Subject: New 12 V deep cycle AGM battery

We need a sealed 12 V deep cycle AGM battery for golf carts, floor scrubbers and motor homes, whose owners don't want to top up water or clean up acid. We expect to sell 100,000 a year. It's a middle-priced product.

It must drop into the BCI group GC12 tray, 328 x 180 mm, with its top deck 272 mm high, within 3 mm. The bay has 325 mm clear above the tray floor. The vehicle's hold-down hooks over a ledge at each end and needs 7 mm of it. Cables come with taper clamps to EN 50342-2 or with ring lugs and nuts for M8, so each pole must take either.

We want at least 130 Ah at the 20-hour rate, 75 A for long climbs, and 600 A for a cold engine start. Mass is limited to 50 kg. Fitters lower it from above, by hand or hoist, between neighbours that leave no room at the sides. Whatever they hold must bear three times the battery's weight and leave 45 mm for a gloved hand. Posts and studs must be covered in transport, and uncovered without tools.

It works outdoors, shaken and sometimes tilted, and mustn't leak. If overcharged it must relieve itself below 34 kPa, let no air back in, and keep an outside spark from reaching the gas within. Batteries stand end to end, so the ends should bulge no more than 1.2 mm at 41 kPa, our leak test pressure.

We are a lead-acid battery works with our own foundry, plate, assembly and charging lines. Our usual suppliers cover plastics, rubber, pressings, machining, wire, textiles, print and fasteners.

**Design reasoning**

## What the tray and the duty ask

Six cells in series give 12 V. The tray fixes the plan and the deck fixes the height, so capacity depends on how much of that box holds plates.

- **Capacity.** Lead dioxide gives 1 Ah per 4.46 g if all of it works. I plan 1.7 kg a cell, or 380 Ah in theory. The brief's 130 Ah then needs 34% of it to work.
- **Current.** 75 A steady and 600 A starting pass through every link in series. The smallest lead section decides.
- **Lifting.** The battery comes out at 42 kg. Three times its weight is 3 × 412 = 1,236 N.
- **Pressure.** The box must hold gas up to the valves' limit of 34 kPa, and 41 kPa in the leak test.

## Main choices

| Question | Chosen | Alternative, and why it loses |
|---|---|---|
| Cell layout | Six in a row, plates 161 wide | Three by two: plates half as wide and stacks about 100 deep, so roughly 160 plates to cast and paste instead of 78 |
| Cell links | Welded through the partitions | Over the partitions: lead would cross the cover's seam, which must part the cells |
| Handle | Rope with two loose grips | Fixed bar: 272 + 45 for the hand + 10 for the bar is 327 mm, over the 325 mm bay |
| End walls | 3.9 to 5.5 mm with deep ribs | Solid to the same depth, 11 to 13 mm: at least four times the cooling time, and sink marks |
| M8 stud | Beside the post, in one casting | On top of the post: it would stand where the post is fused to the cell's pillar |
| Shipping caps | One for each pole, over post, stud and pad | One each for post and stud: part of the pad would stay bare, where loose metal could short the poles |

## Plates in a box that widens upward

The case's cores are 260 mm deep and need 0.5° of draft. Partitions therefore thicken from 1.1 mm at the top to 5.6 mm at the floor, and each cell widens by 4 mm over the height of the plates.

Six positives and seven negatives alternate in each cell, with mat between them. The mat is the cell's spring: 2.85 mm free, squeezed to 2.0 mm, or 30%. With parallel plates, the 4 mm spread over 12 gaps would drop the squeeze to 18% at the top. So the positives are pasted 1.85 mm thick at the foot and 2.5 mm at the top, and the stack fans out with the walls.

The positive paste is 6 × 68 cm³ × 4.2 g/cm³ = 1.7 kg a cell. The mats and pastes soak up 7.25 litres of acid, so none is free to spill.

## Getting 600 A from cell to cell

Neighbouring groups are turned half round, so that positive faces negative across each partition. A strap joins the like lugs, and its riser is squeezed through an 11 mm hole. That weld is the smallest section between the grids and the terminals: 95 mm², so 0.8 A/mm² at 75 A and 6.3 A/mm² at 600 A.

The hole's sealing land reaches 258.5 mm, above the case's rim at 250 mm. Each partition therefore rises locally into an ear 12 mm high. Without ears the links would sit about 12 mm lower, and the plates, shorter by as much, would lose 5% of the paste.

At the two ends a 12 mm pillar rises from the strap into the hollow post and is fused at its top. A pad 24 mm wide and 6 mm thick carries the current on to the stud.

## Letting gas out and keeping air out

A rubber cup of 13.2 mm bore is stretched over a 14 mm tube above each cell. At a modulus of about 2.5 MPa its grip is 2.5 × 0.06 × 0.8 / 7 = 0.017 MPa, so it should open near 17 kPa. A porous disc above it stops flame and keeps the cup on. A vent cap welded flush holds the disc down.

## Lifting 42 kg through the cover

The rope runs through four eyes in the deck. At triple load each leg lifts 309 N against a bridge 5.5 mm thick and 8 mm deep over a 22 mm span. Built in at both ends, with the rope about a third of the way along, it sees 309 × 22 × 4 / 27 / 58.7 = 17.2 MPa from the upward pull. The slant of the legs and the rope's turn out under the bridge add a sideways part. That part can be about as large again, and both together then pass PP's yield stress, about 30 MPa. So the bridge must be thickened before release. 
A single grip would take one hand only, too little for 42 kg. So the loop runs through two, one toward each end, and two fitters lift 21 kg each. A hoist takes both with a two-legged sling. Each grip is a stiff flat tube that hangs on two of the eyes. It rises 55 mm, then drops back on the deck between the vent caps, clear of the studs. The rope slides through the eyes, so the fitters must lift together: one grip pulled alone draws the other down, and can trap a hand on the deck. That stays open: the rope needs stops at the eyes, which the model doesn't have yet.

## Pieces and processes at 100,000 a year

| Piece (count) | Material | Process, and what it asks |
|---|---|---|
| Case (1) | PP | Injection moulded on six cores with four side slides; draft, 1 mm of melt stock on the rim |
| Cover (1) | PP | Injection moulded round the terminals; cored deck, free-standing sealing ribs |
| Grids (36 + 42) | Lead-calcium-tin | Die cast; six-sided wires and a drafted frame. Outer negative lugs are bent inward so the strap closes round them |
| Pastes (36 + 42) | Lead dioxide, sponge lead | Spread and cured; must bury the wires |
| Mats (36) | Glass microfibre | Folded and trimmed; larger than the plates |
| Link straps (10), end straps (2) | Lead-tin | Cast on to the lugs; draft, even section |
| Pillars (2) | Lead-tin | Cut from rod, since they are too thick to cast with the strap |
| Terminals (2) | Lead-tin | Die cast round the stud; tapered bore |
| Valve cups (6) | EPDM | Compression moulded; flash kept off the seal |
| Vent caps (6) | PP | Injection moulded; two core pins |
| Shipping caps (2) | LDPE | Injection moulded; thin, even wall |
| Grips (2) | PP | Cut from extruded tube and tumbled, so that it doesn't chafe the rope |
| Labels (2) | Polyester film | Die cut |

Bought: M8 x 25 stainless flange bolts as studs, 4 mm rope, and porous polyethylene discs.

## Order of assembly

1. Cast, paste and cure the plates. Fold mats round the positives and stack each group.
2. Cast on the straps, with the pillars in the end ones.
3. Squeeze the groups and push them into the case, turned alternately. Weld through the partitions.
4. Cast the terminals round their studs and mould the cover round them.
5. Weld on the cover, fuse the posts and test for leaks.
6. Fill through the open tubes and give the first charge.
7. Fit cups, discs and vent caps, then labels, rope, grips and shipping caps.

## Check against the brief

The model that follows still lacks thicker bridges, stops on the rope, a smaller cover and flange, and the change to the end walls given below the table. These hold up its release.

| Target | Verdict |
|---|---|
| Tray 328 x 180 mm | Not shown: drawn at 328 x 180, with nothing left for moulding tolerance, so the cover and the case's flange must become smaller. Missed once the squeezed mats and the gas press the ends out |
| Deck 272 ± 3 mm | Met: 271.5, terminal pads 272 |
| 325 mm clear | Met with the grips down: 295.5 over the shipping caps |
| Ledge 7 mm at the ends | Met: 7.9 |
| Taper posts and M8 | Met: 19.5 and 17.9 mm posts, a stud beside each |
| 130 Ah | To be tested; 150 Ah expected, with 39% of the positive paste working |
| 75 A, 600 A | To be tested for heat and voltage |
| 50 kg | Met: 42 kg |
| Three times the weight | Not shown: the bridges must be thickened first, then tested on both grips together |
| Held from above, 45 mm for the hand | Met: two grips on the deck, 55 under each when both are raised together, for two fitters or a hoist |
| Posts and studs covered | Met: a push-on cap for each pole, which covers the pad as well and pulls off by hand |
| Outdoor use | To be tested in heat, frost and sunlight |
| No leaks when shaken or tilted, spark stopped | To be tested |
| Relief below 34 kPa, no air in | To be tested; 17 kPa expected |
| Ends bulge 1.2 mm at 41 kPa | **Missed**: about 4.3 mm estimated |
| Middle price | Not costed |

The end walls are the main weakness. At the valves' own 17 kPa I estimate 1.8 mm of bulge, taken from the 10.3 mm by which an end cell's mats are squeezed. The ribs lie only 0.1 mm inside the tray's length at each end, so this bulge presses them against the tray or the next battery. The squeezed mats push the same way, even without gas. Thicker ribs would sink in the mould. So the end walls must become deeper, and their crests lie further inside the tray. The cells lose that width, and what it takes from the 150 Ah has to be worked out.

I accept some smaller points too. Acid of density 1.33 makes the battery rest at 13.0 V, slightly high for a 12 V battery. The rope lies on the long sides' ledge, so the hold-down belongs at the ends.

design.py (build123d, millimetres) builds the pieces and their assembly, and ends with product, the parts list, where each made piece names the folder of its shop programs. Its other words: bodies: what moves as one, the first standing still; joins: how the copies of a body hold; joints: a tree, each at 0 in the pose drawn; loose: taken away before the rest moves; flexible: thin and springy; cables: drawn only; order: each copy with the way it comes from, and how far; show: about six seconds of the product at work; set: formed after fitting; slack: loose by nature, but captive; hosted: borne by the machine named in part_of; part_of: the larger machine; yearly: how many are made in a year; spec: the ratings, loads, sizes and flows of such a product; tools: tool points with their payload; fills: oil, gas, sand, potting or vacuum in a vessel, not drawn.

FILE: design.py
"""12 V, 150 Ah deep cycle AGM battery, group GC12: six sealed cells in series, with two grips on a rope."""
from collections import namedtuple
from math import radians, tan

from build123d import *


WALL = 3
DRAFT = 0.5
SIDES = (-1, 1)
STANDING = (Align.CENTER, Align.CENTER, Align.MIN)
Plate = namedtuple("Plate", "frame wire paste taper foot")

# Case
CASE_L, CASE_W, CASE_H, CORNER_R = 316, 176.6, 250, 4
FLANGE_L, FLANGE_Z, FLANGE_H = 328, 234.5, 4.5
NECK_L, NECK_W, LIP_L, LIP_W, LIP_H = 313, 176.2, 311, 174.2, 3  # the neck centres the cover, the lip above it is welded
MELT, FLASH = 1, 0.8  # the hot plate melts so much off case and cover each, into beads that stand so far out
CELLS, CELL_PITCH, CELL_W, CELL_R = 6, 51.1, 170.5, 1  # these leave walls of 5.5 at the ends and 3.3 at the sides
FLOOR, PARTITION = 3, 1.1  # partitions thicken downward with the cores' draft
EAR_W, EAR_H = 12, 12  # each partition rises into the deck at its link, which leaves the case's height to the plates
LINK_Z, LINK_D, LAND_D = 250.5, 11, 16  # weld holes and the lands that seal round them; cored instead of punched
COLUMNS, COLUMN_PITCH, ROW_PITCH, ROW_Z = 5, 30, 30.5, 51
PLAIN_ROWS, CROSSED_ROWS, CROSSED_SUNK = 2, 4, 1.6  # the crossed fields lie deeper than the wall round them
RIB_R, RIB_RUNOUT, RIB_DRAFT = 1.25, 12, 1  # uprights and rails are 0.6 of the wall wide, so that their crossings don't sink
CROSS_R, CROSS_ARM, CROSS_TIP, TIP_R = 1.7, 11, 21, 0.35  # the crosses narrow into the corners, where eight ribs would make a lump
UPRIGHT_X, RAIL_X, CROSS_X, LOW_RAIL_X = 163.9, 163.8, 163.6, 162.8  # crests; the ribs make up in depth what they lack in width
LABEL_L, LABEL_H, LABEL_R, LABEL_T, LABEL_Z = 203, 142, 1, 0.2, 119.5

# Cover; depths count down from the deck
COVER_L, COVER_W, SKIRT_H, SKIRT_T = 328, 180, 15, 1.5
DECK_L, DECK_W, DECK_H, DECK_R, DECK_Z = 312, 160, 17, 3, 271.5
LEDGE_T, SEAL_RIB, GUIDE_W, GUIDE_PITCH, GUIDE_PLAY = 2.5, 2.5, 1.2, 100, 0.3
CASE_BEAD, COVER_BEAD = (1.1, 1.3, 2), (1.7, SEAL_RIB, SEAL_RIB)  # height, and the partition and side that each lies on
EYE_X, EYE_L, EYE_H, EYE_DEPTH = 77, 22, 7, 15
BRIDGE, EYE_SLOT = 5.5, 8
WELL_D, WELL_DEPTH, SEAT_D, SEAT_DEPTH, WELL_WALL = 20, 17, 24, 7.5, 2.5  # valve wells
TUBE_D, TUBE_BORE, TUBE_H, TUBE_NOSE, NOSE_H = 14, 9, 8, 12.4, 1.5  # the nose leads the cup on
CUP_BORE, CUP_WALL, CUP_H = 13.2, 0.8, 6.5  # in 50 Shore A it opens at about 17 kPa
DISC_D, DISC_T, SEAT_TAPER = 23.5, 3, 3  # the flame arrester wedges 0.3 tight into its seat
VENT_T, VENT_RIM, VENT_HOLE, VENT_PITCH, BEAD_W, BEAD_H = 2, 1.5, 2, 10, 0.2, 0.5

# Terminals: EN 50342-2 taper posts and M8 studs
POST_X, ROW_Y, STUD_OFFSET, PAD_RISE = 132, 45, 37.5, 0.5
POSITIVE_D, NEGATIVE_D, POST_H, POST_TAPER = 19.5, 17.9, 17, 1 / 9
PAD_D, PAD_T, BUSH_D, BUSH_H, BOSS_H, JACKET_H = 24, 6, 22, 19, 14, 18  # the bushing ends 3 above the cover's weld
GROOVES, GROOVE_PITCH, GROOVE_DEPTH, GROOVE_Z = 3, 3.5, 1.3, -12
PILLAR_D, BORE_TOP, BORE_MOUTH, LEAD_IN, BURN_DEPTH, BURN_CUP = 12, 12.4, 14, 1.5, 10, 0.6
STUD_D, STUD_PITCH, STUD_L, STUD_THREAD = 8, 1.25, 25, 22.5
STUD_AF, STUD_HEAD, STUD_FLANGE, STUD_EDGE, STUD_SUNK = 13, 8.1, 18, 1.2, 3  # DIN 6921: the flange spreads the nut's pull over the lead
CAP_W, CAP_WALL, CAP_PINCH, CAP_LIFT = 28, 0.9, 0.5, 40  # the caps reach 2 beyond the pads
# Sleeves of the shipping caps: bore at the mouth, bore at the top, height
RED_CAP = (POSITIVE_D - CAP_PINCH, 18.4, 20)
BLACK_CAP = (17.6, 16.5, 18)  # like the red one, it grips at its mouth only
STUD_CAP = (9, 8.6, 23.5)  # clear of the thread: the post alone holds the cap

# Plate groups and their straps
PLATE_W, PLATE_H, PLATE_Z = 161, 228, 6
POSITIVES, NEGATIVES = range(-5, 6, 2), range(-6, 7, 2)  # places in the stack, from its middle
FAN = DRAFT / NEGATIVES[-1]  # from one plate to the next
# Plates: thickness of the frame, of the wires, and over the paste at PLATE_Z; each face's taper; how far the foot reaches below PLATE_Z
POSITIVE = Plate(1.5, 1.5, 1.85, FAN, 0)  # stands in the fold of its mat; 1.7 kg of lead dioxide a cell
NEGATIVE = Plate(1.5, 1.2, 1.5, 0, PLATE_Z - FLOOR)  # stands on the floor; 1.4 kg of sponge lead a cell
FRAME, TOP_BAR, GRID_DRAFT, MESH = 2.5, 6, 30, (12, 14)
LUG_W, LUG_H, LUG_SUNK, LUG_KNEE, LUG_BEND = 16, 9, 4, 1.5, 30
BENT = {NEGATIVES[0]: LUG_BEND, NEGATIVES[-1]: -LUG_BEND}  # the outer lugs lean in, so that the strap closes round them
MAT_T, MAT_LAP = 2.85, 2
STRAP_W, STRAP_T, STRAP_END, RISER_W, RISER_T = 22, 6, 24.3, 17, 7
RISER_PLAY, RISER_BITE = 0.1, 0.1  # off the partition as it goes in, and into it once welded
DIMPLE_D, DIMPLE_DEPTH = 8, 2.5
SOCKET_D, SOCKET_H, SOCKET_FLOOR = 18, 6, 5.5
ACID = 7.25  # litres at density 1.33: it fills 95% of the pores, and 150 Ah takes 79% of it

# Handle
GRIP_L, GRIP_W, GRIP_H, GRIP_R, GRIP_WALL = 90, 14.5, 10.5, 5, 3
GRIP_X, GRIP_Y = CELL_PITCH, -5  # where they lie on the deck, between the vent caps
ROPE_D, LIFT = 4, 55
ROPE_LEGS = [(-1, -1, 10), (1, -1, 7), (1, 1, 9), (-1, 1, 8)]  # each eye's corner, and how far the slack rope rises from it

PAD_Z = DECK_Z + PAD_RISE
STUD_X = POST_X - STUD_OFFSET
CORE_Z = CASE_H + EAR_H + MELT
STRAP_Z = PLATE_Z + PLATE_H + LUG_H - LUG_SUNK
PILLAR_L = PAD_Z + POST_H - STRAP_Z - SOCKET_FLOOR
GRIP_Z = DECK_Z + GRIP_H / 2
SLOT_Y = DECK_W / 2 - BRIDGE - EYE_SLOT / 2
CELL_X = [(i - (CELLS - 1) / 2) * CELL_PITCH for i in range(CELLS)]
POSITIVE_SIDE = [-1, 1] * (CELLS // 2)  # the lug row of each cell's positives
LINKS = [(x + CELL_PITCH / 2, side * ROW_Y) for x, side in zip(CELL_X[:-1], POSITIVE_SIDE)]
POSITIVE_AT = Pos(POST_X, ROW_Y, PAD_RISE) * Rot(0, 0, 180)  # in the cover
NEGATIVE_AT = Pos(-POST_X, ROW_Y, PAD_RISE)
STUD_AT = Pos(STUD_OFFSET, 0, -STUD_SUNK) * Rot(180, 0, 0)  # in its terminal


def cell_wall(z):
    """From the middle of a cell to its partition, at height z."""
    return (CELL_PITCH - PARTITION) / 2 - (CORE_Z - z) * tan(radians(DRAFT))


def plate_at(place, side=1):
    """A plate in its cell, lug to that side. The outer ones lie on the walls, and all gaps are 2 from foot to top."""
    pitch = (cell_wall(PLATE_Z) - NEGATIVE.paste / 2) / NEGATIVES[-1]
    lean = Rot(0, place * FAN, 0)
    return Rot(0, 0, 90 - 90 * side) * Pos(place * pitch, 0, PLATE_Z) * lean * Plane.YZ.location


def rib_section(at, along, crest, radius=RIB_R):
    """A round-crested rib, rooted in the end wall; at and along are (y, z)."""
    root = CASE_L / 2 - CROSSED_SUNK - WALL
    height = crest - root
    with BuildSketch(Plane((root, *at), x_dir=(1, 0, 0), z_dir=(0, *along))) as section:
        with BuildLine():
            tangent = Vector(height - radius, 0) + Vector(0, radius).rotate(Axis.Z, -RIB_DRAFT)
            foot = tangent.Y + tangent.X * tan(radians(RIB_DRAFT))
            Polyline(tangent, (0, foot), (0, -foot), (tangent.X, -tangent.Y))
            ThreePointArc(tangent, (height, 0), (tangent.X, -tangent.Y))
        make_face()
    return section.sketch


def end_ribs():
    """The lattice that stiffens an end wall. Its uprights run out toward the foot."""
    ys = [(i - COLUMNS / 2) * COLUMN_PITCH for i in range(COLUMNS + 1)]
    zs = [ROW_Z + i * ROW_PITCH for i in range(PLAIN_ROWS + CROSSED_ROWS)] + [FLANGE_Z + 1]
    foot = ROW_Z - WALL
    runs = [((y, foot), (y, zs[-1]), UPRIGHT_X) for y in ys]
    runs += [((ys[0], z), (ys[-1], z), LOW_RAIL_X if i < PLAIN_ROWS else RAIL_X) for i, z in enumerate(zs[:-1])]
    with BuildPart() as cross:
        stations = [(-CROSS_TIP, TIP_R), (-CROSS_ARM, CROSS_R), (CROSS_ARM, CROSS_R), (CROSS_TIP, TIP_R)]
        for side in SIDES:
            y, z, _ = Vector(side * COLUMN_PITCH, ROW_PITCH).normalized()
            loft([rib_section((s * y, s * z), (y, z), CROSS_X, radius) for s, radius in stations], ruled=True)
    with BuildPart() as ribs:
        for a, b, crest in runs:
            run = Vector(b) - Vector(a)
            extrude(rib_section(a, (run.X, run.Y), crest), run.length, dir=(0, run.X, run.Y))
        for y in ys:
            loft([rib_section((y, foot), (0, 1), UPRIGHT_X), rib_section((y, foot - RIB_RUNOUT), (0, 1), CASE_L / 2 - 1, RIB_R / 2)])
        with Locations([(0, y + COLUMN_PITCH / 2, z + ROW_PITCH / 2) for y in ys[:-1] for z in zs[PLAIN_ROWS:-1]]):
            add(cross.part)
    return ribs.part


def end_recess():
    """The ground of the lattice: it falls away through the plain rows, and is deepest behind the crosses."""
    steps = (ROW_Z, -WALL), (FLANGE_Z, -WALL), (FLANGE_Z, CROSSED_SUNK), (ROW_Z + PLAIN_ROWS * ROW_PITCH, CROSSED_SUNK), (ROW_Z, 0)
    with BuildPart() as recess:
        with BuildSketch(Plane.XZ):
            Polygon([(CASE_L / 2 - (FLANGE_Z - z) * tan(radians(DRAFT)) - depth, z) for z, depth in steps], align=None)
        extrude(amount=COLUMNS * COLUMN_PITCH / 2, both=True)
    return recess.part


def ears(rise):
    """The partitions' ears, with ramps of 45 degrees that the hot plate follows; rise lifts them off their welded height."""
    with BuildPart() as blocks:
        for x, y in LINKS:
            with BuildSketch(Plane.YZ.offset(x)), Locations((y, CASE_H + rise)):
                Trapezoid(EAR_W + 2 * EAR_H, EAR_H, 45, align=(Align.CENTER, Align.MIN))
            extrude(amount=SEAL_RIB, both=True)
    return blocks.part


def cell_room():
    with BuildPart() as room:
        with BuildSketch(Plane.XY.offset(CORE_Z)):
            Rectangle(CELL_PITCH - PARTITION, CELL_W)
        extrude(amount=FLOOR - CORE_Z, taper=DRAFT)
        fillet(room.edges().sort_by(SortBy.LENGTH)[-4:], CELL_R)
    return room.part


def weld_bead(rise, height, rib, wall):
    """The melt as it lies along the seam, on partitions as thick as rib and sides as thick as wall; its top is rise above the seam."""
    over, under = ears(rise), ears(rise - height)
    with BuildPart() as bead:
        with BuildSketch(Plane.XY.offset(CASE_H + rise)):
            RectangleRounded(LIP_L + 2 * FLASH, LIP_W + 2 * FLASH, CORNER_R + FLASH)
        extrude(amount=-height)
        add(over)
        add(under, mode=Mode.SUBTRACT)
        with Locations((0, 0, CASE_H + rise)), GridLocations(CELL_PITCH, 0, CELLS, 1):
            Box(CELL_PITCH - rib - 2 * FLASH, LIP_W - 2 * (wall + FLASH), 3 * EAR_H, mode=Mode.SUBTRACT)
    return bead.part


def link_hole(welded=False):
    """The hole in a partition; once welded, with the print that a riser presses into each face round it."""
    with BuildPart() as hole:
        Cylinder(LINK_D / 2, 2 * WALL, rotation=(0, 90, 0))
        if welded:
            with GridLocations(CELL_PITCH - 2 * (cell_wall(LINK_Z) + RISER_BITE) + WALL, 0, 2, 1):
                Cylinder(LAND_D / 2, WALL, rotation=(0, 90, 0))
    return hole.part


def make_case(melt=0):
    """As welded; with melt = MELT, as moulded."""
    ribs, recess, raised, room = end_ribs(), end_recess(), ears(melt), cell_room()
    hole, bead = link_hole(welded=not melt), weld_bead(0, *CASE_BEAD)
    with BuildPart() as case:
        with BuildSketch(Plane.XY.offset(FLANGE_Z)):
            RectangleRounded(CASE_L, CASE_W, CORNER_R)
        extrude(amount=-FLANGE_Z, taper=DRAFT)
        with PolarLocations(0, 2):
            add(recess, mode=Mode.SUBTRACT)
        with BuildSketch(Plane.XY.offset(FLANGE_Z)):
            RectangleRounded(FLANGE_L, CASE_W, CORNER_R)
        extrude(amount=FLANGE_H)
        with BuildSketch(Plane.XY.offset(FLANGE_Z)):
            RectangleRounded(NECK_L, NECK_W, CORNER_R)
        extrude(amount=CASE_H - LIP_H - FLANGE_Z)
        with BuildSketch(Plane.XY.offset(CASE_H - LIP_H)):
            RectangleRounded(LIP_L, LIP_W, CORNER_R)
        extrude(amount=LIP_H + melt)
        add(raised)
        with PolarLocations(0, 2):
            add(ribs)
        with GridLocations(CELL_PITCH, 0, CELLS, 1):
            add(room, mode=Mode.SUBTRACT)
        with Locations([(x, y, LINK_Z) for x, y in LINKS]):
            add(hole, mode=Mode.SUBTRACT)
        if not melt:
            add(bead)
    return case.part


def make_stud():
    with BuildPart() as stud:
        with BuildSketch():
            RegularPolygon(STUD_AF / 2, 6, major_radius=False)
        extrude(amount=STUD_HEAD)
        Cylinder(STUD_FLANGE / 2, STUD_EDGE, align=STANDING)
        with Locations((0, 0, STUD_EDGE)):
            Cone(STUD_FLANGE / 2, STUD_D / 2, 2.2, align=STANDING)
        with BuildSketch():
            Circle(STUD_D / 2)
        extrude(amount=-STUD_L)
        chamfer(stud.edges().sort_by(Axis.Z)[0], 0.8)
    return stud.part


def terminal_root():
    """What lies in the cover: the pad, the boss round the stud's head and the grooved bushing."""
    with BuildPart() as root:
        with BuildSketch():
            with Locations((STUD_OFFSET / 2, 0)):
                SlotCenterToCenter(STUD_OFFSET, PAD_D)
        extrude(amount=-PAD_T, taper=2)
        with BuildSketch():
            with Locations((STUD_OFFSET, 0)):
                Circle(BUSH_D / 2)
        extrude(amount=-BOSS_H, taper=2)
        with BuildSketch():
            Circle(BUSH_D / 2)
        extrude(amount=-BUSH_H, taper=1)
        with BuildSketch(Plane.XZ):
            with Locations((BUSH_D / 2, GROOVE_Z)), GridLocations(0, GROOVE_PITCH, 1, GROOVES):
                RegularPolygon(GROOVE_DEPTH, 4)
        revolve(axis=Axis.Z, mode=Mode.SUBTRACT)
    return root.part


def post_bore():
    """Takes the pillar: a lead-in below, and a cup for the molten lead above."""
    with BuildPart() as bore:
        with BuildSketch(Plane.XZ):
            Polygon((0, -BUSH_H), (BORE_MOUTH / 2 + LEAD_IN, -BUSH_H), (BORE_MOUTH / 2, LEAD_IN - BUSH_H),
                    (BORE_TOP / 2, POST_H - BURN_CUP), (BORE_TOP / 2 + BURN_CUP, POST_H), (0, POST_H), align=None)
        revolve(axis=Axis.Z)
    return bore.part


def make_terminal(post_d):
    root, bore, stud = terminal_root(), post_bore(), STUD_AT * make_stud()
    with BuildPart() as terminal:
        add(root)
        Cone(post_d / 2, (post_d - POST_H * POST_TAPER) / 2, POST_H, align=STANDING)
        add(bore, mode=Mode.SUBTRACT)
        add(stud, mode=Mode.SUBTRACT)
    return terminal.part


def eye_window():
    """The mouth of a rope eye in the deck's front side."""
    with BuildPart() as window:
        with BuildSketch(Plane.XZ.offset(DECK_W / 2)):
            with Locations((0, EYE_H / 2 - EYE_DEPTH)):
                RectangleRounded(EYE_L, EYE_H, 1)
        extrude(amount=-BRIDGE - EYE_SLOT, taper=1)
    return window.part


def valve_well():
    """A tube for the cup, a room round it, and a seat for the flame arrester above."""
    seat, well, lean = SEAT_D / 2, WELL_D / 2, SEAT_DEPTH * tan(radians(1))
    rim, step, floor = TUBE_H - WELL_DEPTH, -SEAT_DEPTH - WELL_WALL, -WELL_DEPTH - WELL_WALL
    with BuildPart() as housing:
        with BuildSketch(Plane.XZ):
            Polygon((TUBE_BORE / 2 + lean, floor), (well + WELL_WALL - lean, floor), (well + WELL_WALL, step),
                    (seat + WELL_WALL - lean, step), (seat + WELL_WALL, 0), (seat, 0), (seat - SEAT_DEPTH * tan(radians(SEAT_TAPER)), -SEAT_DEPTH),
                    (well, -SEAT_DEPTH), (well - lean, -WELL_DEPTH), (TUBE_D / 2 + lean, -WELL_DEPTH),
                    (TUBE_D / 2, rim - NOSE_H), (TUBE_NOSE / 2, rim), (TUBE_BORE / 2, rim), align=None)
        revolve(axis=Axis.Z)
    return housing.part


def make_cover(melt=0):
    """As welded; with melt = MELT, as moulded."""
    root, window, well, notches = terminal_root(), eye_window(), valve_well(), ears(-melt - DECK_Z)
    bead, seal_depth = weld_bead(COVER_BEAD[0] - DECK_Z, *COVER_BEAD), DECK_Z - CASE_H + melt
    hem, seal = Plane.XY.offset(-DECK_H - SKIRT_H), Plane.XY.offset(-seal_depth)
    with BuildPart() as cover:
        with BuildSketch(hem):
            RectangleRounded(COVER_L, COVER_W, CORNER_R)
        extrude(amount=SKIRT_H, taper=DRAFT)
        with BuildSketch(Plane.XY.offset(-DECK_H)):
            RectangleRounded(DECK_L, DECK_W, DECK_R)
        extrude(amount=DECK_H, taper=DRAFT)
        fillet(cover.edges().group_by(Axis.Z)[-1], 0.8)
        # Skirt, guides that centre it, and a free-standing sealing rib over each wall and partition
        with BuildSketch(hem):
            RectangleRounded(COVER_L - 2 * SKIRT_T, COVER_W - 2 * SKIRT_T, CORNER_R - SKIRT_T)
            with GridLocations(NECK_L + 2 * (GUIDE_PLAY + WALL), GUIDE_PITCH, 2, 2):
                Rectangle(2 * WALL, GUIDE_W, mode=Mode.SUBTRACT)
        extrude(amount=SKIRT_H - LEDGE_T, taper=DRAFT, mode=Mode.SUBTRACT)
        with BuildSketch(seal):
            RectangleRounded(LIP_L, LIP_W, CORNER_R)
            with GridLocations(CELL_PITCH, 0, CELLS, 1):
                RectangleRounded(CELL_PITCH - SEAL_RIB, LIP_W - 2 * SEAL_RIB, CELL_R, mode=Mode.SUBTRACT)
        extrude(amount=seal_depth - DECK_H - LEDGE_T)
        with BuildSketch(Plane.XY.offset(-DECK_H - LEDGE_T)):
            with GridLocations(CELL_PITCH, 0, CELLS, 1):
                Rectangle(CELL_PITCH - SEAL_RIB, CELL_W)
            RectangleRounded(DECK_L - 2 * WALL, DECK_W - 2 * WALL, 1, mode=Mode.INTERSECT)
        extrude(amount=DECK_H + LEDGE_T - WALL, taper=DRAFT, mode=Mode.SUBTRACT)
        add(notches, mode=Mode.SUBTRACT)
        if not melt:
            add(bead)
        # Rope eyes: a window and a slot meet under a bridge, in a pocket shut off from the cell
        with BuildSketch(Plane.XY.offset(-WALL)):
            with GridLocations(2 * EYE_X, DECK_W - BRIDGE - EYE_SLOT - WALL - 1, 2, 2):
                RectangleRounded(EYE_L + 2 * WALL, BRIDGE + EYE_SLOT + WALL - 1, 1)
        extrude(amount=-EYE_DEPTH, taper=1)
        for turn in (0, 180):
            with Locations(Rot(0, 0, turn)), GridLocations(2 * EYE_X, 0, 2, 1):
                add(window, mode=Mode.SUBTRACT)
        with BuildSketch():
            with GridLocations(2 * EYE_X, 2 * SLOT_Y, 2, 2):
                RectangleRounded(EYE_L - 1, EYE_SLOT, 2)
        extrude(amount=EYE_H / 2 - EYE_DEPTH, taper=1, mode=Mode.SUBTRACT)
        # A valve well over each cell
        with GridLocations(CELL_PITCH, 0, CELLS, 1):
            Cylinder((SEAT_D + WELL_WALL) / 2, 2 * SEAT_DEPTH, mode=Mode.SUBTRACT)
            add(well)
        # Jackets round the terminals
        for at in (POSITIVE_AT, NEGATIVE_AT):
            under_deck = Plane(at).offset(-WALL)
            with BuildSketch(under_deck), Locations((STUD_OFFSET / 2, 0)):
                SlotCenterToCenter(STUD_OFFSET, PAD_D + 2 * WALL)
            extrude(amount=-PAD_T, taper=2)
            with BuildSketch(under_deck), Locations((STUD_OFFSET, 0)):
                Circle(BUSH_D / 2 + WALL)
            extrude(amount=-BOSS_H, taper=2)
            with BuildSketch(under_deck):
                Circle(BUSH_D / 2 + WALL)
            extrude(amount=WALL - JACKET_H, taper=1)
            add(at * root, mode=Mode.SUBTRACT)
    return cover.part


def lug(plate, bend=0):
    knee = Vector(PLATE_H + LUG_KNEE, 0)
    tip = knee + Vector(LUG_H - LUG_KNEE, 0).rotate(Axis.Z, bend)
    with BuildPart() as tab:
        with BuildSketch(Plane.YZ.offset(ROW_Y)):
            with BuildLine():
                if bend:
                    FilletPolyline((PLATE_H, 0), knee, tip, radius=plate.frame)
                else:
                    Line((PLATE_H, 0), tip)
            trace(line_width=plate.frame)
        extrude(amount=LUG_W / 2, both=True)
    return tab.part


def make_grid(plate, bend=0):
    tab = lug(plate, bend)
    width, height = PLATE_W - 2 * FRAME, PLATE_H + plate.foot - FRAME - TOP_BAR
    middle = PLATE_H - TOP_BAR - height / 2
    with BuildPart() as grid:
        with Locations((0, PLATE_H)):
            Box(PLATE_W, PLATE_H + plate.foot, plate.frame, align=(Align.CENTER, Align.MAX, Align.CENTER))
        add(tab)
        with BuildSketch(), Locations((0, middle)):
            Rectangle(width, height)
        extrude(amount=plate.frame / 2, both=True, taper=-GRID_DRAFT, mode=Mode.SUBTRACT)
        with BuildSketch(Plane.XZ.offset(plate.foot - FRAME / 2)), GridLocations(width / MESH[0], 0, MESH[0] - 1, 1):
            RegularPolygon(plate.wire / 2, 6, major_radius=False)
        extrude(amount=-height - FRAME)
        with BuildSketch(Plane.YZ.offset(-(width + FRAME) / 2)), Locations((middle, 0)), GridLocations(height / MESH[1], 0, MESH[1] - 1, 1):
            RegularPolygon(plate.wire / 2, 6, major_radius=False)
        extrude(amount=width + FRAME)
    return grid.part


def make_paste(plate):
    """It buries the wires on both faces."""
    # The positives are spread 0.7 thicker at the top, so that the mats are squeezed evenly between drafted walls
    grid = make_grid(plate)
    with BuildPart() as paste:
        with BuildSketch(Plane.YZ.offset(-PLATE_W / 2)):
            face = [(y, plate.paste / 2 + y * tan(radians(plate.taper))) for y in (PLATE_H, -plate.foot)]
            Polygon(*face, *[(y, -z) for y, z in face[::-1]], align=None)
        extrude(amount=PLATE_W)
        add(grid, mode=Mode.SUBTRACT)
    return paste.part


def make_mat():
    """Folded under a positive plate. Drawn at its free thickness: the stack squeezes it by 30%."""
    with BuildPart() as mat:
        with BuildSketch(Plane.YZ):
            for width, mode in ((POSITIVE.paste + 2 * MAT_T, Mode.ADD), (POSITIVE.paste, Mode.SUBTRACT)):
                Circle(width / 2, mode=mode)
                Rectangle(PLATE_H + MAT_LAP, width, align=(Align.MIN, Align.CENTER), mode=mode)
        extrude(amount=PLATE_W / 2 + MAT_LAP, both=True)
    return mat.part


def in_strap(make, places, plate):
    """The lugs or grids that a strap joins, as they lie in it."""
    return [Pos(0, -ROW_Y, -STRAP_Z) * plate_at(place) * make(plate, BENT.get(place, 0)) for place in places]


def make_link_strap(places, plate, toward, welded=True):
    """Cast on to like lugs; its riser lies on the partition at +x or -x."""
    link = LINK_Z - STRAP_Z
    top = link + RISER_W / 2
    back, face = cell_wall(LINK_Z) - RISER_T, cell_wall(STRAP_Z) - RISER_PLAY
    outline = [(-STRAP_END, 0), (face, 0), (face, top + 1), (back, top + 1), (back, STRAP_T), (-STRAP_END, STRAP_T)]
    lugs, hole = in_strap(lug, places, plate), Pos(toward * CELL_PITCH / 2, 0, link) * link_hole(welded=True)
    with BuildPart() as strap:
        with BuildSketch(Plane.XZ) as side:
            Polygon([(toward * x, z) for x, z in outline[::toward]], align=None)
            fillet(side.vertices().sort_by_distance((toward * back, STRAP_T, 0))[0], 0.8)
        extrude(amount=STRAP_W / 2, both=True, taper=1)
        with BuildSketch(Plane.YZ):
            SlotOverall(2 * top, RISER_W, rotation=90)
            Rectangle(STRAP_W, 2 * (STRAP_T + 1))
        extrude(amount=CELL_PITCH, both=True, mode=Mode.INTERSECT)
        add(lugs, mode=Mode.SUBTRACT)
        if welded:  # the electrodes flatten the riser into the partition, dent it, and pack the hole with its metal
            add(hole)
            split(bisect_by=Plane.YZ.offset(toward * CELL_PITCH / 2), keep=Keep.BOTTOM if toward > 0 else Keep.TOP)
            with Locations((toward * back, 0, link)):
                Cylinder(DIMPLE_D / 2, 2 * DIMPLE_DEPTH, rotation=(0, 90, 0), mode=Mode.SUBTRACT)
    return strap.part


def make_end_strap(places, plate, toward):
    socket_x, lugs = toward * (POST_X - CELL_X[-1]), in_strap(lug, places, plate)
    with BuildPart() as strap:
        with BuildSketch(Plane.XZ):
            Rectangle(2 * STRAP_END, STRAP_T, align=(Align.CENTER, Align.MIN))
        extrude(amount=STRAP_W / 2, both=True, taper=1)
        with BuildSketch(Plane.XY.offset(SOCKET_FLOOR)), Locations((socket_x, 0)):
            Circle(SOCKET_D / 2)
        extrude(amount=SOCKET_H, taper=5)
        with Locations((socket_x, 0, SOCKET_FLOOR + SOCKET_H)):
            Hole(PILLAR_D / 2, SOCKET_H)
        add(lugs, mode=Mode.SUBTRACT)
    return strap.part


def make_pillar():
    # Too thick to be cast in one with its strap, so it is cut from rod and cast in
    bore = Pos(0, 0, PILLAR_L - POST_H) * post_bore()
    with BuildPart() as pillar:
        add(bore)  # its tip is melted down to fill and seal the top of the post
        split(bisect_by=Plane.XY.offset(PILLAR_L - BURN_DEPTH))
        with BuildSketch():
            Circle(PILLAR_D / 2)
        extrude(amount=PILLAR_L)
    return pillar.part


def make_valve_cup():
    """Its bore is smaller than the tube that it grips; z = 0 lies on the tube's rim."""
    with BuildPart() as cup:
        with BuildSketch(Plane.XY.offset(CUP_WALL)):
            Circle(CUP_BORE / 2 + CUP_WALL)
        extrude(amount=-CUP_H)
        fillet(cup.edges().sort_by(Axis.Z)[-1], 0.8)
        with BuildSketch():
            Circle(CUP_BORE / 2)
        extrude(amount=-CUP_H, mode=Mode.SUBTRACT)
    return cup.part


def make_flame_arrester():
    with BuildPart() as disc:
        with BuildSketch():
            Circle(DISC_D / 2)
        extrude(amount=DISC_T)
    return disc.part


def make_vent_cap():
    """Its bead melts into the deck as it is welded flush; its rim keeps the arrester on its seat."""
    height = SEAT_DEPTH - DISC_T
    with BuildPart() as cap:
        with BuildSketch():
            Circle(SEAT_D / 2)
        extrude(amount=-height, taper=SEAT_TAPER)
        with BuildSketch():
            Circle(SEAT_D / 2 + BEAD_W)
        extrude(amount=-BEAD_H)
        with BuildSketch(Plane.XY.offset(-height)):
            Circle(SEAT_D / 2 - VENT_RIM)
        extrude(amount=height - VENT_T, taper=1, mode=Mode.SUBTRACT)
        fillet(cap.edges().filter_by(GeomType.CIRCLE).group_by(Axis.Z)[1], 0.5)
        with GridLocations(VENT_PITCH, 0, 2, 1):
            Hole(VENT_HOLE / 2)
    return cap.part


def cap_sleeve(mouth, top, height):
    """The part of a shipping cap that goes over a post or a stud."""
    foot = mouth / 2 + 2 * CAP_WALL
    with BuildPart() as sleeve:
        with BuildSketch(Plane.XZ) as section:
            Polygon((mouth / 2, 0), (foot, 0), (foot, CAP_WALL), (mouth / 2 + CAP_WALL, CAP_WALL),
                    (top / 2 + CAP_WALL, height), (0, height), (0, height - CAP_WALL), (top / 2, height - CAP_WALL), align=None)
            fillet(section.vertices().group_by(Axis.Y)[-1].sort_by(Axis.X)[-1], 0.8)
            for corner in ((mouth / 2 + CAP_WALL, CAP_WALL, 0), (top / 2, height - CAP_WALL, 0)):
                fillet(section.vertices().sort_by_distance(corner)[0], 0.3)
        revolve(axis=Axis.Z)
    return sleeve.part


def make_cap(post):
    """Covers a pole's post and stud, and the pad that joins them."""
    post_sleeve, stud_sleeve = cap_sleeve(*post), Pos(STUD_OFFSET, 0, 0) * cap_sleeve(*STUD_CAP)
    with BuildPart() as cap:
        with BuildSketch():
            with Locations((STUD_OFFSET / 2, 0)):
                SlotCenterToCenter(STUD_OFFSET, CAP_W)
            for x, mouth in ((0, post[0]), (STUD_OFFSET, STUD_CAP[0])):
                with Locations((x, 0)):
                    Circle((mouth + CAP_WALL) / 2, mode=Mode.SUBTRACT)
        extrude(amount=CAP_WALL)
        add(post_sleeve)
        add(stud_sleeve)
    return cap.part


def make_grip():
    """A stiff flat tube: the rope's legs bend round its mouths and not round the hand."""
    with BuildPart() as grip:
        with BuildSketch():
            RectangleRounded(GRIP_W, GRIP_H, GRIP_R)
            offset(amount=-GRIP_WALL, mode=Mode.SUBTRACT)
        extrude(amount=GRIP_L / 2, both=True)
    return grip.part


def make_label():
    with BuildPart() as label:
        with BuildSketch():
            RectangleRounded(LABEL_L, LABEL_H, LABEL_R)
        extrude(amount=LABEL_T)
    return label.part


if __name__ == "__main__":
    deck = Pos(0, 0, DECK_Z)
    plus, minus = deck * POSITIVE_AT, deck * NEGATIVE_AT
    cells = list(zip(CELL_X, POSITIVE_SIDE))
    positives = [Pos(x, 0, 0) * plate_at(place, side) for x, side in cells for place in POSITIVES]
    negatives = [(place, Pos(x, 0, 0) * plate_at(place, -side)) for x, side in cells for place in NEGATIVES]
    on_side = Pos(0, -CASE_W / 2, FLANGE_Z) * Rot(90 + DRAFT, 0, 0) * Pos(0, LABEL_Z - FLANGE_Z, 0)
    positive_grid, negative_grid = make_grid(POSITIVE), make_grid(NEGATIVE)
    first_grid, last_grid = make_grid(NEGATIVE, LUG_BEND), make_grid(NEGATIVE, -LUG_BEND)
    positive_paste, negative_paste = make_paste(POSITIVE), make_paste(NEGATIVE)
    positive_strap, negative_strap = make_link_strap(POSITIVES, POSITIVE, 1), make_link_strap(NEGATIVES, NEGATIVE, -1)
    mat, pillar, stud, grip, label = make_mat(), make_pillar(), make_stud(), make_grip(), make_label()
    cup, arrester, vent_cap = make_valve_cup(), make_flame_arrester(), make_vent_cap()
    assembly = Compound(children=[
        Location() * make_case(),  # Case-1
        deck * make_cover(),  # Cover-1
        *[at * positive_grid for at in positives],  # Positive grid
        *[at * positive_paste for at in positives],  # Positive paste
        *[at * mat for at in positives],  # Mat
        *[at * first_grid for place, at in negatives if place == NEGATIVES[0]],  # First negative grid
        *[at * negative_grid for place, at in negatives if place not in BENT],  # Negative grid
        *[at * last_grid for place, at in negatives if place == NEGATIVES[-1]],  # Last negative grid
        *[at * negative_paste for _, at in negatives],  # Negative paste
        *[Pos(x, side * ROW_Y, STRAP_Z) * positive_strap for x, side in cells[:-1]],  # Positive link strap
        *[Pos(x, -side * ROW_Y, STRAP_Z) * negative_strap for x, side in cells[1:]],  # Negative link strap
        Pos(CELL_X[-1], ROW_Y, STRAP_Z) * make_end_strap(POSITIVES, POSITIVE, 1),  # Positive end strap-1
        Pos(CELL_X[0], ROW_Y, STRAP_Z) * make_end_strap(NEGATIVES, NEGATIVE, -1),  # Negative end strap-1
        *[Pos(x, ROW_Y, STRAP_Z + SOCKET_FLOOR) * pillar for x in (POST_X, -POST_X)],  # Pillar
        plus * make_terminal(POSITIVE_D),  # Positive terminal-1
        minus * make_terminal(NEGATIVE_D),  # Negative terminal-1
        *[at * STUD_AT * stud for at in (plus, minus)],  # Stud
        *[deck * Pos(x, 0, TUBE_H - WELL_DEPTH) * cup for x in CELL_X],  # Valve cup
        *[deck * Pos(x, 0, -SEAT_DEPTH) * arrester for x in CELL_X],  # Flame arrester
        *[deck * Pos(x, 0, 0) * vent_cap for x in CELL_X],  # Vent cap
        plus * make_cap(RED_CAP),  # Red post cap-1
        minus * make_cap(BLACK_CAP),  # Black post cap-1
        *[Pos(x, GRIP_Y, GRIP_Z) * Rot(90, 0, 0) * grip for x in (GRIP_X, -GRIP_X)],  # Grip
        on_side * label,  # Label-1
        Rot(0, 0, 180) * on_side * label,  # Label-2
    ])


def copies(piece, count, cell=0):
    """The names of one cell's copies of a piece."""
    return [f"{piece}-{cell * count + i + 1}" for i in range(count)]


STRAPS = {"Positive": copies("Positive link strap", CELLS - 1) + ["Positive end strap-1"],
          "Negative": ["Negative end strap-1"] + copies("Negative link strap", CELLS - 1)}
PLATES = {"Positive": len(POSITIVES), "Negative": len(NEGATIVES)}
PILLARS = {CELLS - 1: "Pillar-1", 0: "Pillar-2"}
CAPS = ["Red post cap", "Black post cap"]
HANDLES = {1: "right handle", -1: "left handle"}
UP, DOWN, ACROSS = [0, 0, 1], [0, 0, -1], [0, 1, 0]


def plates(pole, cell):
    """The names of one cell's grids of that pole, and of their pastes."""
    grids = copies("Positive grid", PLATES[pole], cell)
    if pole == "Negative":
        grids = copies("First negative grid", 1, cell) + copies("Negative grid", PLATES[pole] - 2, cell) + copies("Last negative grid", 1, cell)
    return grids, copies(f"{pole} paste", PLATES[pole], cell)


def plate_joins(cell):
    for pole in PLATES:
        for grid, paste in zip(*plates(pole, cell)):
            yield [paste, grid, "overmould"]
            yield [STRAPS[pole][cell], grid, "overmould"]


def pasted(pole, cell):
    grids, pastes = plates(pole, cell)
    return [{"put": grids}, {"put": pastes, "from": ACROSS, "travel": CASE_W}]


def plate_group(cell):
    """Paste the grids, fold the mats round the positives, interleave the negatives, and cast on both straps."""
    return {"group": f"cell {cell + 1}", "steps": [
        *pasted("Positive", cell),
        *[{"put": [mat], "from": DOWN, "travel": CASE_H} for mat in copies("Mat", len(POSITIVES), cell)],
        {"group": f"negatives {cell + 1}", "steps": pasted("Negative", cell)},
        {"put": [f"@negatives {cell + 1}"], "from": ACROSS, "travel": CASE_W},
        *([{"put": [PILLARS[cell]], "from": UP, "travel": 20}] if cell in PILLARS else []),
        {"put": [STRAPS[pole][cell] for pole in PLATES], "from": UP, "travel": 100}]}


def rope():
    """One loop: through the left grip, both front eyes, the right grip, and both rear eyes."""
    low, ledge = DECK_Z - EYE_DEPTH + ROPE_D / 2 + 0.5, DECK_W / 2 + ROPE_D / 2 + 0.5
    jamb = EYE_X - EYE_L / 2
    through = []
    for x, y, rise in ROPE_LEGS:
        leg = [(HANDLES[x], (x * GRIP_X, GRIP_Y + y * GRIP_L / 4, GRIP_Z), (0, y, 0)),
               (HANDLES[x], (x * GRIP_X, GRIP_Y + y * GRIP_L / 2, GRIP_Z), (0, y, 0)),
               ("battery", (x * (EYE_X - ROPE_D), y * SLOT_Y, DECK_Z + rise), (x * 0.3, 0, -1)),
               ("battery", (x * (EYE_X - ROPE_D), y * (DECK_W - BRIDGE) / 2, low), (-x * 0.4, y, -0.2)),
               ("battery", (x * (jamb - ROPE_D), y * ledge, low), (-x, 0, 0))]
        through += [[body, list(at), [x * y * v for v in way]] for body, at, way in leg[::x * y]]
    return through + through[:1]


LEAD, PASTE, GLASS_MAT = "zinc", "mineral cast", "felt"
TRUE_GRID, TRUE_LEAD = "lead PbCa0.07Sn1.2", "lead PbSn2"
TRUE_PASTE = {POSITIVE: "leady oxide paste, formed to lead dioxide of 4.2 g/cm3", NEGATIVE: "leady oxide paste with expander, formed to sponge lead of 4.2 g/cm3"}
TRUE_MAT = "glass microfibre mat, 94% pores"

product = {
    "name": "12 V 150 Ah deep cycle AGM battery, group GC12",
    "yearly": 100000,
    "part_of": "golf cart",
    "pieces": {
        "Case": {"folder": "case", "material": "PP", "finish": "#1f1f23 plastic", "set": True},
        "Cover": {"folder": "cover", "material": "PP", "finish": "#1f1f23 plastic", "set": True},
        "Positive grid": {"folder": "positive_grid", "material": LEAD, "finish": "zinc"},
        "Negative grid": {"folder": "negative_grid", "material": LEAD, "finish": "zinc"},
        "First negative grid": {"folder": "first_negative_grid", "material": LEAD, "finish": "zinc", "set": True},
        "Last negative grid": {"folder": "last_negative_grid", "material": LEAD, "finish": "zinc", "set": True},
        "Positive paste": {"folder": "positive_paste", "material": PASTE, "finish": "#4a3328 plastic"},
        "Negative paste": {"folder": "negative_paste", "material": PASTE, "finish": "#77797c plastic"},
        "Mat": {"folder": "mat", "material": GLASS_MAT, "finish": "white felt"},
        "Positive link strap": {"folder": "positive_link_strap", "material": LEAD, "finish": "zinc", "set": True},
        "Negative link strap": {"folder": "negative_link_strap", "material": LEAD, "finish": "zinc", "set": True},
        "Positive end strap": {"folder": "positive_end_strap", "material": LEAD, "finish": "zinc"},
        "Negative end strap": {"folder": "negative_end_strap", "material": LEAD, "finish": "zinc"},
        "Pillar": {"folder": "pillar", "material": LEAD, "finish": "zinc", "set": True},
        "Positive terminal": {"folder": "positive_terminal", "material": LEAD, "finish": "zinc"},
        "Negative terminal": {"folder": "negative_terminal", "material": LEAD, "finish": "zinc"},
        "Stud": {"bought": "hex flange bolt M8 x 25, stainless A4-70, DIN 6921", "material": "stainless steel 316", "finish": "stainless steel", "grams": 18.7,
                 "threads": [{"male": True, "d": STUD_D, "pitch": STUD_PITCH, "from": [0, 0, STUD_THREAD - STUD_L], "to": [0, 0, -STUD_L]}],
                 "hosted": True},
        "Valve cup": {"folder": "valve_cup", "material": "rubber EPDM", "finish": "black rubber"},
        "Flame arrester": {"bought": "porous polyethylene flame arrester disc 23.5 x 3", "material": "HDPE", "finish": "white plastic", "grams": 0.8},
        "Vent cap": {"folder": "vent_cap", "material": "PP", "finish": "#1f1f23 plastic"},
        "Red post cap": {"folder": "red_post_cap", "material": "LDPE", "finish": "#c01c30 plastic", "flexible": True},
        "Black post cap": {"folder": "black_post_cap", "material": "LDPE", "finish": "black plastic", "flexible": True},
        "Grip": {"folder": "grip", "material": "PP", "finish": "#1f1f23 plastic"},
        "Label": {"folder": "label", "material": "polyester film", "finish": "white plastic"},
    },
    "bodies": {"battery": ["Case-1"], "right handle": ["Grip-1"], "left handle": ["Grip-2"], **{cap: [f"{cap}-1"] for cap in CAPS}},
    "joins": [
        *[join for cell in range(CELLS) for join in plate_joins(cell)],
        *[[a, b, "weld"] for a, b in zip(STRAPS["Positive"], STRAPS["Negative"][1:])],  # resistance welds through the partitions
        *[join for n, pole in enumerate(PLATES, 1) for join in (
            [f"{pole} end strap-1", f"Pillar-{n}", "overmould"],
            [f"{pole} terminal-1", f"Stud-{n}", "overmould"],
            ["Cover-1", f"{pole} terminal-1", "overmould"],
            [f"Pillar-{n}", f"{pole} terminal-1", "weld"])],  # burnt at the top of the post
        ["Cover-1", "Case-1", "weld"],  # hot plate
        *[[cup, "Cover-1", "press"] for cup in copies("Valve cup", CELLS)],
        *[[disc, "Cover-1", "press"] for disc in copies("Flame arrester", CELLS)],
        *[[cap, "Cover-1", "weld"] for cap in copies("Vent cap", CELLS)],  # ultrasonic
        *[[label, "Case-1", "glue"] for label in copies("Label", 2)],  # self-adhesive
    ],
    "joints": [
        # The grips hang on the rope, and rise until all four legs are taut
        *[{"name": handle, "type": "slide", "on": "battery", "moves": handle, "at": [side * GRIP_X, GRIP_Y, GRIP_Z], "axis": UP, "range": [0, LIFT], "slack": True}
          for side, handle in HANDLES.items()],
        *[{"name": cap, "type": "slide", "on": "battery", "moves": cap, "at": [x, ROW_Y, PAD_Z], "axis": UP, "range": [0, CAP_LIFT], "loose": True}
          for cap, x in zip(CAPS, (STUD_X, -STUD_X))],
    ],
    "fills": [{"in": "Case-1", "of": "electrolyte", "litres": ACID}],  # sulphuric acid, soaked up by the mats and the paste
    "cables": [{"d": ROPE_D, "finish": "black plastic", "through": rope()}],
    "order": [
        {"put": ["Case-1"]},
        *[step for cell in range(CELLS) for step in (plate_group(cell), {"put": [f"@cell {cell + 1}"], "from": UP, "travel": 300})],
        {"group": "cover", "steps": [
            {"put": copies("Stud", 2)},
            {"put": ["Positive terminal-1", "Negative terminal-1"], "from": DOWN, "travel": 40},
            {"put": ["Cover-1"], "from": DOWN, "travel": 40}]},
        {"put": ["@cover"], "from": UP, "travel": 60},
        *[{"put": copies(piece, CELLS), "from": UP, "travel": 25} for piece in ("Valve cup", "Flame arrester", "Vent cap")],
        *[{"put": [label], "from": [0, side, 0], "travel": 10} for label, side in zip(copies("Label", 2), SIDES)],
        {"put": copies("Grip", 2), "from": UP, "travel": 30},
        {"put": [f"{cap}-1" for cap in CAPS], "from": UP, "travel": 30},
    ],
    "show": [
        {"move": {handle: LIFT for handle in HANDLES.values()}, "seconds": 1.5},
        {"move": {handle: 0 for handle in HANDLES.values()}, "seconds": 1.5},
        {"move": {cap: CAP_LIFT for cap in CAPS}, "seconds": 1.5},
        {"move": {cap: 0 for cap in CAPS}, "seconds": 1.5},
    ],
    "spec": {
        "size": [COVER_L, COVER_W, PAD_Z + STUD_CAP[2]], "volts": 12, "amps": 75, "ka": 4, "watts_lost": 23,
        "grams": 42000,
        "mates": [["Positive terminal-1", "battery post +"], ["Negative terminal-1", "battery post -"],
                  ["Stud-1", "stud M8", [STUD_X, ROW_Y, PAD_Z], UP], ["Stud-2", "stud M8", [-STUD_X, ROW_Y, PAD_Z], UP]],
        "loads": [{"in": "Case-1", "bar": 0.34}, *[{"on": grip, "newtons": 206, "way": UP} for grip in copies("Grip", 2)]],
        "swap": {"pull": UP, "grip": "Grip-1", "live": False, "tools": True},  # changed with the load off; its terminals always carry 12 V
    },
}
